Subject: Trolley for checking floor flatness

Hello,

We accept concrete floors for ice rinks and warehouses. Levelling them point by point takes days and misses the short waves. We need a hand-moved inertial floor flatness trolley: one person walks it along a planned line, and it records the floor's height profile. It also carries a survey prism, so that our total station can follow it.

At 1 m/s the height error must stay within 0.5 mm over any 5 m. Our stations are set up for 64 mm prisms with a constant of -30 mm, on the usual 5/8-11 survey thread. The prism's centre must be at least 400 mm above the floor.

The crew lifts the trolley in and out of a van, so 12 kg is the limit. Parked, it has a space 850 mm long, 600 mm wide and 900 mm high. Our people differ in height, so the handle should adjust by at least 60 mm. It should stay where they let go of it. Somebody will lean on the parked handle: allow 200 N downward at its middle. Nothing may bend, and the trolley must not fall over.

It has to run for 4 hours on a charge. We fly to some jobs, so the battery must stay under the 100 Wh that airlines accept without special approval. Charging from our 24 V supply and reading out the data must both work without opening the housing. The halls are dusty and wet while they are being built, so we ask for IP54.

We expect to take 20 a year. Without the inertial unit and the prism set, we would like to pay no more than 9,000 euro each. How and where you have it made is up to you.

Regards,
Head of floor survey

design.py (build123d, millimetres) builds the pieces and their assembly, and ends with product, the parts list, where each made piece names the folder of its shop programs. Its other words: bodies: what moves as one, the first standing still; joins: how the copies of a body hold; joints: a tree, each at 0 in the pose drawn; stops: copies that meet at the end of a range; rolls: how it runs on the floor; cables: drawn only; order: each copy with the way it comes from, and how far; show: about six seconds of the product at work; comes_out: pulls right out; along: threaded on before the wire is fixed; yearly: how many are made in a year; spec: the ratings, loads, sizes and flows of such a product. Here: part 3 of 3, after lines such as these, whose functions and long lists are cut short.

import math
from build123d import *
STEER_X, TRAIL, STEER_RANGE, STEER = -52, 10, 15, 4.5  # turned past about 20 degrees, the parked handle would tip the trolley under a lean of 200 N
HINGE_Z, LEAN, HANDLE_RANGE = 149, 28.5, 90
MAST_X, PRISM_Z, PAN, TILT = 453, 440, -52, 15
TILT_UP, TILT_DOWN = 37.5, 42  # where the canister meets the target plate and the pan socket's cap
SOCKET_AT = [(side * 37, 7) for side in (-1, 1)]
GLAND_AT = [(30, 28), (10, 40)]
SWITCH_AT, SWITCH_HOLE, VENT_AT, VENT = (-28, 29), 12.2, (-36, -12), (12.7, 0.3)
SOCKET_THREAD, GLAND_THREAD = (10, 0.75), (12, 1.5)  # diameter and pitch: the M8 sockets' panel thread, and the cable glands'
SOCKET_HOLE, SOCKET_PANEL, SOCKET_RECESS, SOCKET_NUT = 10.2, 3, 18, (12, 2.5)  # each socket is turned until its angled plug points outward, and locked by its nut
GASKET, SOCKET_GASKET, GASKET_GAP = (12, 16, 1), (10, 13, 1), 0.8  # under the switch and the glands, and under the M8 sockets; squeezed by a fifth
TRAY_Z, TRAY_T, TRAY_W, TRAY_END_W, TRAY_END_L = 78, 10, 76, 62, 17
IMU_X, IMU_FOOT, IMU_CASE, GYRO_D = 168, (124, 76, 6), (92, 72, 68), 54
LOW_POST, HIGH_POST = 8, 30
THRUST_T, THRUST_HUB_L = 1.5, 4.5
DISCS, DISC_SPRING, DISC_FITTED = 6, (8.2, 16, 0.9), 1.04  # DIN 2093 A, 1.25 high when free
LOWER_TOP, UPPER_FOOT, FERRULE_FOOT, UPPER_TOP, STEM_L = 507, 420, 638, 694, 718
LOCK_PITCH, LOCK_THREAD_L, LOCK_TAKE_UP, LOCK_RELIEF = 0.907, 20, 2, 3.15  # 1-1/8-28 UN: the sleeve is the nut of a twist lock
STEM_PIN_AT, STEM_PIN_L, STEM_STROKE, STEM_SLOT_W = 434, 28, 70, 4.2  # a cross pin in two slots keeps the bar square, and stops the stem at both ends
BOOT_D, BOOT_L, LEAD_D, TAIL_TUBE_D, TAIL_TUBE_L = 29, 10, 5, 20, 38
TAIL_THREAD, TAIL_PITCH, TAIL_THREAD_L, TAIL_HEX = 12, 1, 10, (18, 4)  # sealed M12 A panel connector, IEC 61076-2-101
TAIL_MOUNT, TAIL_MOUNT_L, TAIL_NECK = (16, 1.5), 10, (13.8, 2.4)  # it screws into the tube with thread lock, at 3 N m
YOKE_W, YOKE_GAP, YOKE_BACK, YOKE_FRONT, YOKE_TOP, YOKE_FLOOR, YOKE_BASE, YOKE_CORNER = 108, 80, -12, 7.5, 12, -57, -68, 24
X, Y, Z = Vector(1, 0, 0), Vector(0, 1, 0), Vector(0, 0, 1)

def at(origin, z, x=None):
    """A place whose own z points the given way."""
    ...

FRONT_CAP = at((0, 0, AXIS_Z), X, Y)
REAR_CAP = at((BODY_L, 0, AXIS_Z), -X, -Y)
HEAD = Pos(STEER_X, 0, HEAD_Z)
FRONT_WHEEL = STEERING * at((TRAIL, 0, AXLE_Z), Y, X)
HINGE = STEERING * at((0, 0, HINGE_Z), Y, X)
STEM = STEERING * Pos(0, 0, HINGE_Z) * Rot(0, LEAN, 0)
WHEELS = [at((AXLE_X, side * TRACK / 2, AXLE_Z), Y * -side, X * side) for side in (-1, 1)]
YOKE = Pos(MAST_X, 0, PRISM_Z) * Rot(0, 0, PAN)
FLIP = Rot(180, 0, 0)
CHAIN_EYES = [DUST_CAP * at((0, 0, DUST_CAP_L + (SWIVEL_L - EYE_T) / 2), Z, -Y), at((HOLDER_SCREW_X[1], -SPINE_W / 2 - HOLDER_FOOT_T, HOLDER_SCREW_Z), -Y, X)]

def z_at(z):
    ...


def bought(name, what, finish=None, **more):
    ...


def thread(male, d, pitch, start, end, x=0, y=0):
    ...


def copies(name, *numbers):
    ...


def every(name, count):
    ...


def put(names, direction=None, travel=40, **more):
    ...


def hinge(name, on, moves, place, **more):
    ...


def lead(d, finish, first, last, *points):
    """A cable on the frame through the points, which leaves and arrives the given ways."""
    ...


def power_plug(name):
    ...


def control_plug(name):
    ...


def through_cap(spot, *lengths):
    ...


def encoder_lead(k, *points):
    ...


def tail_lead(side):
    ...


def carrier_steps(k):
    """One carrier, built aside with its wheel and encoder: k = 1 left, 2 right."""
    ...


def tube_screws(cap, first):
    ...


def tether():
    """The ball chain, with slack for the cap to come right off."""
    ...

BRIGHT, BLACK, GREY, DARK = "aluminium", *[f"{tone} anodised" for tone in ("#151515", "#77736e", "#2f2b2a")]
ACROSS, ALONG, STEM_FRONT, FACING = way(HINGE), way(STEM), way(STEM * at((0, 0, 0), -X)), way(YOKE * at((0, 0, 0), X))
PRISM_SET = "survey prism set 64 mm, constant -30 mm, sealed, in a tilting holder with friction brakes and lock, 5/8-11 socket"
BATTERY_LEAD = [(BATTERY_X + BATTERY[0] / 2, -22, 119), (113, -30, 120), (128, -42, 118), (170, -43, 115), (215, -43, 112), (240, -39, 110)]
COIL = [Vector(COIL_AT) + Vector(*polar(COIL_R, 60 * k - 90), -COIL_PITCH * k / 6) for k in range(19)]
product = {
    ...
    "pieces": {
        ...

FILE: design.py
        **bought("Prism canister", PRISM_SET, BLACK, material="aluminium", grams=280), **bought("Prism", PRISM_SET, "clear", material="glass", grams=200),
        **bought("Target plate", "target plate for a 64 mm survey prism holder, 182 x 160", BLACK, material="aluminium", grams=120),
        **bought("Inertial unit", "fibre-optic inertial measurement unit, 0.01 deg/h, 5 g, 500 Hz, RS-422, 9-36 V 14 W", "#b9a25c paint", material="aluminium", grams=1300),
        **bought("Battery", "lithium-ion battery pack 4S2P 14.4 V 6.8 Ah, 98 Wh, with protection board and thermistor", "#2456a8 plastic", material="lithium-ion cells", grams=410),
        **bought("Odometer encoder", "sealed magnetic absolute encoder head 36 mm, 17 bit, RS-485, 5 V 0.4 W", "#30302e paint", material="aluminium", grams=32),
        **bought("Encoder magnet", "sensor magnet 6 x 3 for on-axis encoders, NdFeB N35H, diametrically magnetised", "nickel", material="NdFeB", grams=0.64),
        **bought("Encoder socket", "M8 A panel socket, 4 pins, front mount, 30 V 3 A", "nickel", material="brass", grams=6, threads=[thread(True, *SOCKET_THREAD, -12, 0), thread(False, 8, 1, -4, 3)]),
        **bought("Encoder socket nut", "panel nut M10 x 0.75", "nickel", material="brass", grams=1, threads=[thread(False, *SOCKET_THREAD, 0, SOCKET_NUT[1])]),
        **bought("Encoder plug", "M8 A cable plug, 4 pins, angled, 30 V 3 A", "black plastic", material="PA6", grams=6, threads=[thread(True, 8, 1, 0, 6.5)]),
        **bought("Cable gland", "brass cable gland M12 x 1.5 for 5 mm cable, IP68", "nickel", material="brass", grams=15, threads=[thread(True, *GLAND_THREAD, 0, -6)]),
        **bought("Main switch", "latching push button switch 12 mm, IP65, 36 V 2 A", "stainless steel", material="stainless steel 304", grams=6, threads=[thread(True, 12, 0.75, 0, -12)]),
        **bought("Switch nut", "panel nut M12 x 0.75", "nickel", material="brass", grams=1, threads=[thread(False, 12, 0.75, 0, 3)]),
        **bought("Charge and data socket", "circular connector M12 A, 8 pins, male, panel, front mount M16 x 1.5, potted, IP67, 30 V, 2 A a pin", "nickel", material="brass", grams=21,
                 threads=[thread(True, TAIL_THREAD, TAIL_PITCH, TAIL_HEX[1], TAIL_HEX[1] + TAIL_THREAD_L), thread(True, *TAIL_MOUNT, -TAIL_NECK[1], -TAIL_MOUNT_L)]),
        **bought("Socket O-ring", "ORING 13.5x1.5", "black rubber", material="rubber NBR"), **bought("Dust cap O-ring", "ORING 12x1.5", "black rubber", material="rubber NBR"),
        **bought("Vent membrane", "self-adhesive pressure vent 12.7 mm, membrane on polyester, IP67", "white plastic", material="PET", grams=0.05),
        **bought("Cable tie", "cable tie 2.5 x 100, nylon, 80 N", "black plastic", material="pa66", grams=0.3, flexible=True),
        **bought("Chain eye", "eye coupling for 1.5 mm ball chain, hole 4.3", "stainless steel", material="stainless steel 304", grams=0.3),
        **bought("Chain ring", "ring coupling for 1.5 mm ball chain, hole 7.5", "stainless steel", material="stainless steel 304", grams=0.4),
        **bought("Tether washer", "large or penny washer ISO7093 M4, 12 x 1, stainless", "stainless steel", material="stainless steel 304", grams=0.8),
        **bought("Light pipe", "upright light pipe, 6 ways, 2 mm, pitch 2.54, 42 high, with locating pegs", "clear", material="PC", grams=1.5),
        **bought("Cam lever", "quick-release cam lever M5 x 26", "chrome", material="aluminium", grams=28, threads=[thread(True, 5, 0.8, -10, -26)]),
        **bought("Grip", "rubber handlebar grip for 22.2 mm, 154 long", "#222222 rubber", material="rubber", grams=48),
        **bought("Bar end plug", "handlebar end plug for 22.2 mm tube", "#1a1a1a rubber", material="TPE", grams=4),
        **bought("Body O-ring", "ORING 110x2", "black rubber", material="rubber NBR"),
        **{name: {"bought": "flat panel gasket 12 x 16 x 1", "finish": "black rubber", "material": "rubber NBR", "grams": 0.1} for name in ("Switch gasket", "Gland gasket")},
        **bought("Socket gasket", "flat panel gasket 10 x 13 x 1", "black rubber", material="rubber NBR", grams=0.1),
        **bought("Tray screw seal", "sealing washer for M5, 10 x 1, steel with a nitrile lip", "zinc steel", material="steel", grams=0.4),
        **bought("Cap screw seal", "sealing washer for M6, 11 x 1, steel with a nitrile lip", "zinc steel", material="steel", grams=0.4),
        **bought("Wheel bearing outer ring", "BEARING 608"), **bought("Wheel bearing inner ring", "BEARING 608"),
        **bought("Steering bearing outer ring", "BEARING 6004"), **bought("Steering bearing inner ring", "BEARING 6004"),
        **bought("Steering circlip", "bore circlip DIN 472 42 x 1.75, groove 44.5 x 1.85", "blackened spring steel", material="spring steel", grams=5.4),
        **bought("Wheel circlip", "bore circlip DIN 472 22 x 1, groove 23 x 1.1", "blackened spring steel", material="spring steel", grams=1),

        **bought("Steering shim", "shim ring 20 x 28 x 1, steel, DIN 988", "steel", material="steel strip, cold rolled", grams=2.4),
        **bought("Bearing wave washer", "wave spring washer for bearing 608, 21.6 x 17.8 x 0.3, 30 N", "bright steel", material="spring steel", grams=0.3, flexible=True),
        **bought("Hinge bush", "plain sleeve bush 8 x 10 x 8, plastic", "dark grey plastic", material="filled pa6 with solid lubricant", grams=0.33),
        **bought("Friction washer", "friction washer 8.2 x 24 x 1, moulded brake lining, friction 0.35", "#4a3f36 plastic", material="phenolic friction lining", grams=0.8),
        **bought("Disc spring", "disc spring DIN 2093 A, 16 x 8.2 x 0.9, 1010 N", "phosphated, dark grey", material="spring steel 51CrV4", grams=1.05),
        **bought("Spring seat washer", "large or penny washer ISO7093 M8, 24 x 2, zinc steel", "zinc steel", material="steel", grams=6.2),
        **bought("Fork washer", "large or penny washer ISO7093 M5, 15 x 1, zinc steel", "zinc steel", material="steel", grams=1.2),
        **{name: {"bought": f"male-female hexagon standoff M3 x {length} + 6, 5.5 across flats, brass", "material": "brass", "finish": "brass", "grams": grams,
                  "threads": [thread(True, 3, 0.5, -0.75, -6), thread(False, 3, 0.5, length, length - 6)]} for name, length, grams in (("Short standoff", LOW_POST, 1.8), ("Long standoff", HIGH_POST, 6.7))},
        **bought("Tube screw, thread lock", "ISO10642 M4x10", "#f2f3ee paint"), **bought("Cradle screw, thread lock", "ISO10642 M4x12"), **bought("Cross bar screw, thread lock", "ISO10642 M5x16"), **bought("Fork screw, thread lock", "ISO10642 M8x25"),
        **bought("Tray screw", "ISO4762 M5x16"), **bought("Inertial unit screw", "ISO4762 M5x16"), **bought("Head screw", "ISO4762 M6x40"), **bought("Spine screw", "ISO4762 M6x20"),
        **bought("Carrier screw", "ISO4762 M6x25"), **bought("Encoder screw", "ISO4762 M3x25"), **bought("Tether screw", "ISO4762 M4x8", "stainless steel"),
        **bought("Board screw, thread lock", "ISO7380 M3x6"), **bought("Strap screw, thread lock", "ISO7380 M3x6"), **bought("Target screw, thread lock", "ISO7380 M3x6", "blackened steel"), **bought("Holder screw, thread lock", "ISO7380 M4x16"),
        **bought("Axle screw, thread lock", "ISO7380 M5x10", "stainless steel"), **bought("Tee screw, thread lock", "ISO7380 M5x16", "blackened steel"),
        **bought("Handlebar screw, thread lock", "ISO7380 M5x35", "stainless steel"),
        **bought("Collar screw, thread lock", "ISO7380 M4x6", "stainless steel"), **bought("Blanking screw", "ISO7380 M4x6", "stainless steel"), **bought("Mast screw", "ISO7380 M4x6", "blackened steel"),
        **bought("Hinge nut", "ISO7040 M8"), **bought("Hinge washer", "ISO7089 M8"), **bought("Clamp nut", "ISO7040 M5"), **bought("Axle washer", "ISO7089 M5"), **bought("Cradle insert", "INSERT M3x5"),
        **bought("Head dowel", "ISO2338 5x16"), **bought("Spine dowel", "ISO2338 5x16"), **bought("Tray dowel", "ISO2338 4x12"), **bought("Inertial unit dowel", "ISO2338 4x14"),
        **bought("Steering stop pin", "ISO2338 8x14"), **bought("Key pin", "ISO2338 3x8"), **bought("Stem pin", "ISO2338 4x28"),
    },
    "bodies": {
        "frame": ["Body tube-1"],
        "fork": ["Fork-1", "Steering stop pin-1", "Clevis-1", "Fork screw, thread lock-1", "Steering spacer-1", "Front axle-1", "Axle spacer-1", "Hinge pin-1", "Steering shim-1",
                 *every("Steering bearing inner ring", 2), *every("Axle collar", 2), *every("Wheel bearing inner ring", 2), *every("Fork washer", 2), *every("Axle screw, thread lock", 2),
                 *every("Thrust plate", 2), "Spring seat washer-1", *every("Disc spring", DISCS), "Hinge washer-1", "Hinge nut-1"],
        "front wheel": ["Front hub-1", "Front tyre-1", *every("Wheel circlip", 2), *every("Wheel bearing outer ring", 2)],
        "handle": ["Stem foot-1", "Key pin-1", "Lower stem-1", "Pinch collar-1", "Collar screw, thread lock-1", "Cam lever-1", "Clamp nut-1", "Stem pin-1", "Stem collet-1", *every("Hinge bush", 2),
                   *every("Friction washer", 2)],
        "sleeve": ["Ribbed sleeve-1"],
        "upper handle": ["Upper stem-1", "Ferrule-1", "Tee-1", "Tee screw, thread lock-1", "Handlebar-1", "Handlebar screw, thread lock-1", *every("Grip", 2), *every("Bar end plug", 2)],
        **{name: [f"Rear hub-{k}", f"Rear tyre-{k}", f"Rear axle-{k}", f"Encoder magnet-{k}", f"Axle washer-{k}", f"Axle screw, thread lock-{k + 2}", *copies("Wheel bearing inner ring", 2 * k + 1, 2 * k + 2)]
           for k, name in ((1, "left wheel"), (2, "right wheel"))},
        "yoke": ["Yoke-1", "Target plate-1", *every("Target screw, thread lock", 4)],
        "prism": ["Prism canister-1", "Prism-1"],
        "chain ring": ["Chain ring-1"],
    },
    # The cradle's inserts are melted in
    "joins": [
        ["Status window-1", "Body tube-1", "glue"], ["Lead boot-1", "Socket holder-1", "glue"], ["Socket tube-1", "Socket holder-1", "glue"],
        ["Vent membrane-1", "Rear cap-1", "glue"], ["Battery pad-1", "Battery strap-1", "glue"], ["Steering stop pin-1", "Fork-1", "press"], ["Key pin-1", "Stem foot-1", "press"],
        ["Stem pin-1", "Lower stem-1", "press"], ["Light pipe-1", "Control board-1", "glue"], ["Front tyre-1", "Front hub-1", "overmould"],
        ["Pinch collar-1", "Lower stem-1", "clamp"], ["Lower stem-1", "Stem foot-1", "clamp"],
        *[join for k in (1, 2) for join in (
            [f"Rear tyre-{k}", f"Rear hub-{k}", "overmould"], [f"Encoder magnet-{k}", f"Rear axle-{k}", "glue"], [f"Hinge bush-{k}", "Stem foot-1", "press"], [f"Grip-{k}", "Handlebar-1", "press"],
            [f"Bar end plug-{k}", "Handlebar-1", "press"], [f"Head dowel-{k}", "Front cap-1", "press"], [f"Spine dowel-{k}", "Rear cap-1", "press"], [f"Tray dowel-{k}", "Rear cap-1", "press"],
            [f"Inertial unit dowel-{k}", "Instrument tray-1", "press"], [f"Cradle insert-{k}", "Battery cradle-1", "press"], [f"Steering circlip-{k}", "Head-1", "snap"],
            [f"Tray dowel-{k + 2}", "Front cap-1", "press"], [f"Friction washer-{k}", "Stem foot-1", "glue"],
            [f"Wheel circlip-{k}", "Front hub-1", "snap"], [f"Steering bearing outer ring-{k}", "Head-1", "press"], [f"Wheel bearing outer ring-{k}", "Front hub-1", "press"])],
    ],
    "joints": [
        hinge("steering", "frame", "fork", HEAD, range=[-STEER_RANGE - STEER, STEER_RANGE - STEER], holds_by="hand"),
        hinge("front wheel", "fork", "front wheel", FRONT_WHEEL),
        hinge("handle", "fork", "handle", HINGE, range=[-HANDLE_RANGE, 0], holds_by=["Friction washer-1", "Thrust plate-1"]),
        {**hinge("stem lock", "handle", "sleeve", STEM * z_at(LOWER_TOP), range=[0, 360 * math.ceil((LOCK_THREAD_L + LOCK_TAKE_UP) / LOCK_PITCH)]), "type": "screw", "pitch": LOCK_PITCH, "comes_out": True},
        {**hinge("stem length", "handle", "upper handle", STEM * z_at(LOWER_TOP), range=[-STEM_STROKE, 0], after={"stem lock": 360}, holds_by=["Stem collet-1", "Upper stem-1"]), "type": "slide"},
        hinge("left wheel", "frame", "left wheel", WHEELS[0]),
        hinge("right wheel", "frame", "right wheel", WHEELS[1] * FLIP),
        hinge("prism pan", "frame", "yoke", YOKE * z_at(YOKE_BASE), holds_by=["Pan socket-1", "Yoke-1"]),
        hinge("prism tilt", "yoke", "prism", YOKE * at((0, 0, 0), Y), range=[-TILT_UP - TILT, TILT_DOWN - TILT], holds_by=["Yoke-1", "Prism canister-1"]),
        hinge("chain ring", "frame", "chain ring", CHAIN_EYES[0], slack=True),
    ],
    "stops": [{"joint": "steering", "at": side * STEER_RANGE - STEER, "between": ["Steering stop pin-1", "Head-1"]} for side in (-1, 1)]
    + [{"joint": "handle", "at": end, "between": ["Stem foot-1", "Clevis-1"]} for end in (-HANDLE_RANGE, 0)]
    + [{"joint": "prism tilt", "at": end - TILT, "between": ["Prism canister-1", stop]} for end, stop in ((-TILT_UP, "Target plate-1"), (TILT_DOWN, "Pan socket-1"))]
    + [{"joint": "stem length", "at": end, "between": ["Upper stem-1", "Stem pin-1"]} for end in (-STEM_STROKE, 0)],
    "rolls": {"along": [-1, 0, 0], "wheels": [["front wheel", "Front tyre-1"], ["left wheel", "Rear tyre-1"], ["right wheel", "Rear tyre-2"]]},
    # Battery rail, 12 to 16.8 V, 1.6 A at most, from the pack through the 2 A fuse, the power path, the main switch and a cut-off that opens when the pack is down to 12 V: inertial unit (14 W) and the 5 V converter.
    # 5 V rail, 0.6 A, from the power board: control board and both encoders; a store holds it up for 18 ms or more, until the log is closed. 3.3 V rail, 0.25 A, on the control board: controller, clock, memory and line drivers.
    # Charge rail, 24 V, 2 A on two pins a pole, from the tail socket through its own 3 A fuse and clamp. It feeds the main switch in place of the pack, and the charger, which gives the pack 1.5 A up to 16.6 V
    # while its thermistor reads 0 to 40 C. The lamps for supply, charging and fault run from this rail, whichever way the main switch stands; their cores lie in the link between the boards.
    # Inertial unit: RS-422 port on the control board. Encoders: one RS-485 port each, through the M8 sockets. Download: RS-422 port, through the tail socket.
    # Battery and switch have each core drawn; every other cable is one sheath with all its cores, ending at its plug
    "cables": [
        *[lead(d, finish, X, -Z, *[Vector(p) + Z * side * 2.2 for p in BATTERY_LEAD], *[Vector(p) + X * side * 2.5 for p in ((254, -29, 103), power_plug("battery"))])
          for d, finish, side in ((2, "red plastic", 1), (2, "black plastic", 0), (1.2, "yellow plastic", -1))],
        *[lead(1.5, "red plastic", Z, X, *[Vector(p) + Y * side * 1.1 for p in (power_plug("switch"), (304, 11, 103), (312, 16, 114), (314, 23, 128))], through_cap(SWITCH_AT, -23)[0] + Y * side * 2.5)
          for side in (-1, 1)],
        lead(2.5, "black plastic", Z, -X, power_plug("inertial unit"), (240, 10, 103), (232, 9, 113), (230, 8, 125), (IMU_X + IMU_CASE[0] / 2 + 7, 8, TRAY_Z + 54)),
        lead(2.5, "grey plastic", Z, -Z, power_plug("control"), (266, 30, 102), (268, 40, 114), (271, 43, 130), (272, 35, 137), (272, 28, 130), control_plug("power")),
        lead(2.5, "grey plastic", Z, -X, control_plug("inertial unit"), (241, 0, 131), (234, -3, 139), (227, -6, 135), (IMU_X + IMU_CASE[0] / 2 + 7, -8, TRAY_Z + 54)),
        lead(2, "grey plastic", Z, X, control_plug("left encoder"), (303, -11, 130), (308, -18, 137), (314, -29, 126), (321, -36, 115), *through_cap(SOCKET_AT[1], GASKET_GAP - 15)),
        lead(2, "grey plastic", Z, X, control_plug("right encoder"), (303, 11, 130), (305, 20, 138), (311, 35, 128), (320, 38, 115), *through_cap(SOCKET_AT[0], GASKET_GAP - 15)),
        lead(LEAD_D, "white plastic", Z, X, control_plug("download"), (285, -27, 131), (298, -20, 145), *through_cap(GLAND_AT[1], -20, -6, 19), (394, -24, 153), (430, -36, 159), (462, -37, 147), *tail_lead(1)),
        lead(LEAD_D, "white plastic", Z, X, power_plug("charge"), (304, -11, 100), (314, -17, 113), (322, -26, 128), *through_cap(GLAND_AT[0], -7, 19), (394, -36, 143), (430, -43, 151), (462, -40, 135), *tail_lead(-1)),
        encoder_lead(0, (365, -74, 112), (385, -83, 109), *COIL, (452, -86, 87), (463, -108, 78)),
        encoder_lead(1, (366, 76, 110), (390, 92, 101), (420, 110, 90), (452, 115, 81)),
        tether(),
    ],
    "order": [
        put("Rear cap-1"), put(every("Spine dowel", 2), X, 20), put(every("Tray dowel", 2), -X, 20),
        *[step for k in (1, 2) for step in ({"group": f"socket {k}", "steps": [put(f"Encoder socket-{k}"), put(f"Socket gasket-{k}", -X, 20)]}, put(f"@socket {k}", X, 25), put(f"Encoder socket nut-{k}", -X, 25))],
        *[step for k in (1, 2) for step in ({"group": f"gland {k}", "steps": [put(f"Cable gland-{k}"), put(f"Gland gasket-{k}", -X, 10)]}, put(f"@gland {k}", X, 15))],
        {"group": "switch", "steps": [put("Main switch-1"), put("Switch gasket-1", -X, 25)]}, put("@switch", X, 30), put("Switch nut-1", -X, 25), put("Vent membrane-1", -X, 20),
        put("Body O-ring-2", -X, 25), put("Spine-1", X, 30), put(copies("Cap screw seal", 5, 6, 7, 8), -X, 20), put(every("Spine screw", 4), -X, 30),
        {"group": "cradle", "steps": [put("Battery cradle-1"), put(every("Cradle insert", 2), Z, 10)]},
        {"group": "strap", "steps": [put("Battery strap-1"), put("Battery pad-1", -Z, 10)]},
        {"group": "tray", "steps": [
            put("Instrument tray-1"), put(every("Inertial unit dowel", 2), Z, 20), put("Inertial unit-1", Z, 20), put(every("Inertial unit screw", 3), Z, 80), put(every("Short standoff", 4), Z, 15),
            put("Power board-1", Z, 15), put(every("Long standoff", 4), Z, 15), put("Control board-1", Z, 15), put(every("Board screw, thread lock", 4), Z, 15), put("Light pipe-1", Z, 10), put("@cradle", Z, 20),
            put(every("Cradle screw, thread lock", 4), Z, 50), put("Battery-1", Z, 50), put("@strap", Z, 15), put(every("Strap screw, thread lock", 2), Z, 15)]},
        put("@tray", -X, 40), put(every("Tray screw seal", 2), X, 10), put(every("Tray screw", 2), X, 25),
        {"group": "connector", "steps": [put("Charge and data socket-1"), put("Socket O-ring-1", -X, 20)]},
        {"group": "socket tube", "steps": [put("Socket tube-1"), put("@connector", X, 20)]},
        {"group": "dust cap", "steps": [put("Dust cap-1"), put("Dust cap O-ring-1", -X, 10), put("Chain ring-1", X, 10), put("Tether washer-1", X, 10), put("Tether screw-1", X, 15)]},
        {"group": "tail socket", "steps": [put("Socket holder-1"), put("@socket tube", X, 30), put("Lead boot-1", -X, 15), put("@dust cap", X, 20)]},
        put("@tail socket", -Y, 30), put("Chain eye-1", -Y, 10), put(every("Holder screw, thread lock", 2), -Y, 30),  # its leads go through the glands and onto the boards before the tube closes
        {"group": "tube", "steps": [put("Body tube-1"), put("Status window-1", Z, 10)]}, put("@tube", -X, 350), *tube_screws(REAR_CAP, 7),
        {"group": "fork", "steps": [put("Fork-1"), put("Steering stop pin-1", Z, 15)]},
        {"group": "head", "steps": [
            put("Head-1"), put(every("Blanking screw", 2), Z, 15), put("Steering circlip-1", -Z, 20), put("Steering circlip-2", Z, 20), put(["Steering bearing outer ring-1", "Steering bearing inner ring-1"], -Z, 15), put("Steering spacer-1", Z, 40),
            put(["Steering bearing outer ring-2", "Steering bearing inner ring-2"], Z, 15), put("Clevis-1", Z, 55), put("Steering shim-1", -Z, 15), put("@fork", -Z, 15), put("Fork screw, thread lock-1", -Z, 80)]},
        {"group": "front wheel", "steps": [
            put("Front hub-1"), put("Front tyre-1", in_place="poured"), put("Wheel circlip-1", -ACROSS, 15), put("Wheel circlip-2", ACROSS, 15),
            put(["Wheel bearing outer ring-1", "Wheel bearing inner ring-1"], ACROSS, 15), put("Front axle-1", ACROSS, 60), put("Axle spacer-1", -ACROSS, 50),  # the axle centres the spacer
            put(["Wheel bearing outer ring-2", "Wheel bearing inner ring-2"], -ACROSS, 20), put("Axle collar-1", ACROSS, 12), put("Axle collar-2", -ACROSS, 12)]},
        {"group": "front end", "steps": [
            put("Front cap-1"), put(every("Head dowel", 2), -X, 15), put(copies("Tray dowel", 3, 4), X, 20), put("Blanking screw-3", Z, 15), put("Body O-ring-1", X, 25), put("@head", -X, 20),
            put(every("Cap screw seal", 4), X, 20), put(every("Head screw", 4), X, 45)]},
        put("@front end", -X, 35), *tube_screws(FRONT_CAP, 1), put("@front wheel", -Z, 70),
        *[step for k, side in ((1, ACROSS), (2, -ACROSS)) for step in (put(f"Fork washer-{k}", side, 10), put(f"Axle screw, thread lock-{k}", side, 20))],
        put(every("Cross bar", 2), -Y, 180), put(every("Cross bar screw, thread lock", 4), -Z, 25), *carrier_steps(1), *carrier_steps(2), put(every("Encoder plug", 2), X, 12),
        put("Cable tie-1", in_place="tied"), put("Mast-1", Z, 30), put("Mast screw-1", -X, 15), put(["Pan socket-1", "Yoke-1", "Prism canister-1", "Prism-1"], Z, 25),
        put("Target plate-1", FACING, 70), put(every("Target screw, thread lock", 4), FACING, 15),
        {"group": "stem foot", "steps": [
            put("Stem foot-1"), *[put(f"{name}-{k}", side, 15) for name in ("Hinge bush", "Friction washer") for k, side in ((1, ACROSS), (2, -ACROSS))], put("Key pin-1", ACROSS, 15)]},
        *[put(f"Thrust plate-{k}", path=[list(side * (THRUST_HUB_L + 1)), list(Z * 30)]) for k, side in ((1, -ACROSS), (2, ACROSS))], put("@stem foot", Z, 40), put("Hinge pin-1", -ACROSS, 70),
        *[put(name, ACROSS, 25) for name in ("Spring seat washer-1", *every("Disc spring", DISCS), "Hinge washer-1", "Hinge nut-1")],
        {"group": "handlebar", "steps": [
            put("Tee-1"), put("Handlebar-1", ACROSS, 290), put("Handlebar screw, thread lock-1", ALONG, 45), put("Grip-1", ACROSS, 165), put("Grip-2", -ACROSS, 165), put("Bar end plug-1", ACROSS, 25),
            put("Bar end plug-2", -ACROSS, 25)]},
        {"group": "handle", "steps": [
            put("Lower stem-1"), put("Pinch collar-1", -ALONG, 20), put("Collar screw, thread lock-1", STEM_FRONT, 15), put("Cam lever-1", -ACROSS, 35), put("Clamp nut-1", ACROSS, 15),
            put("Upper stem-1", ALONG, 100), put("Stem pin-1", ACROSS, 40), put("Stem collet-1", ALONG, 200), put("Ribbed sleeve-1", ALONG, 280), put("Ferrule-1", ALONG, 70), put("@handlebar", ALONG, 45),
            put("Tee screw, thread lock-1", ACROSS, 25)]},
        put("@handle", ALONG, 85),
    ],
    "show": [{"move": {"prism pan": 142, "prism tilt": -25}, "seconds": 1}, {"move": {"handle": -70, "steering": -STEER}, "seconds": 1},
             {"move": {"stem lock": 360}, "seconds": 0.3}, {"move": {"stem length": -40}, "seconds": 0.4}, {"move": {"stem lock": 0}, "seconds": 0.3},
             {"move": {"roll": 500, "prism pan": 110}, "seconds": 1.8, "steady": True}, {"move": {"steering": 10}, "seconds": 0.7}, {"move": {"steering": -19, "prism tilt": 10}, "seconds": 0.9}],
    "spec": {"grams": 9500, "volts": 14.4, "watts": 18, "run_hours": 4, "ip": 54, "loads": [{"on": "Tee-1", "newtons": 200, "way": [0, 0, -1]}]},
}
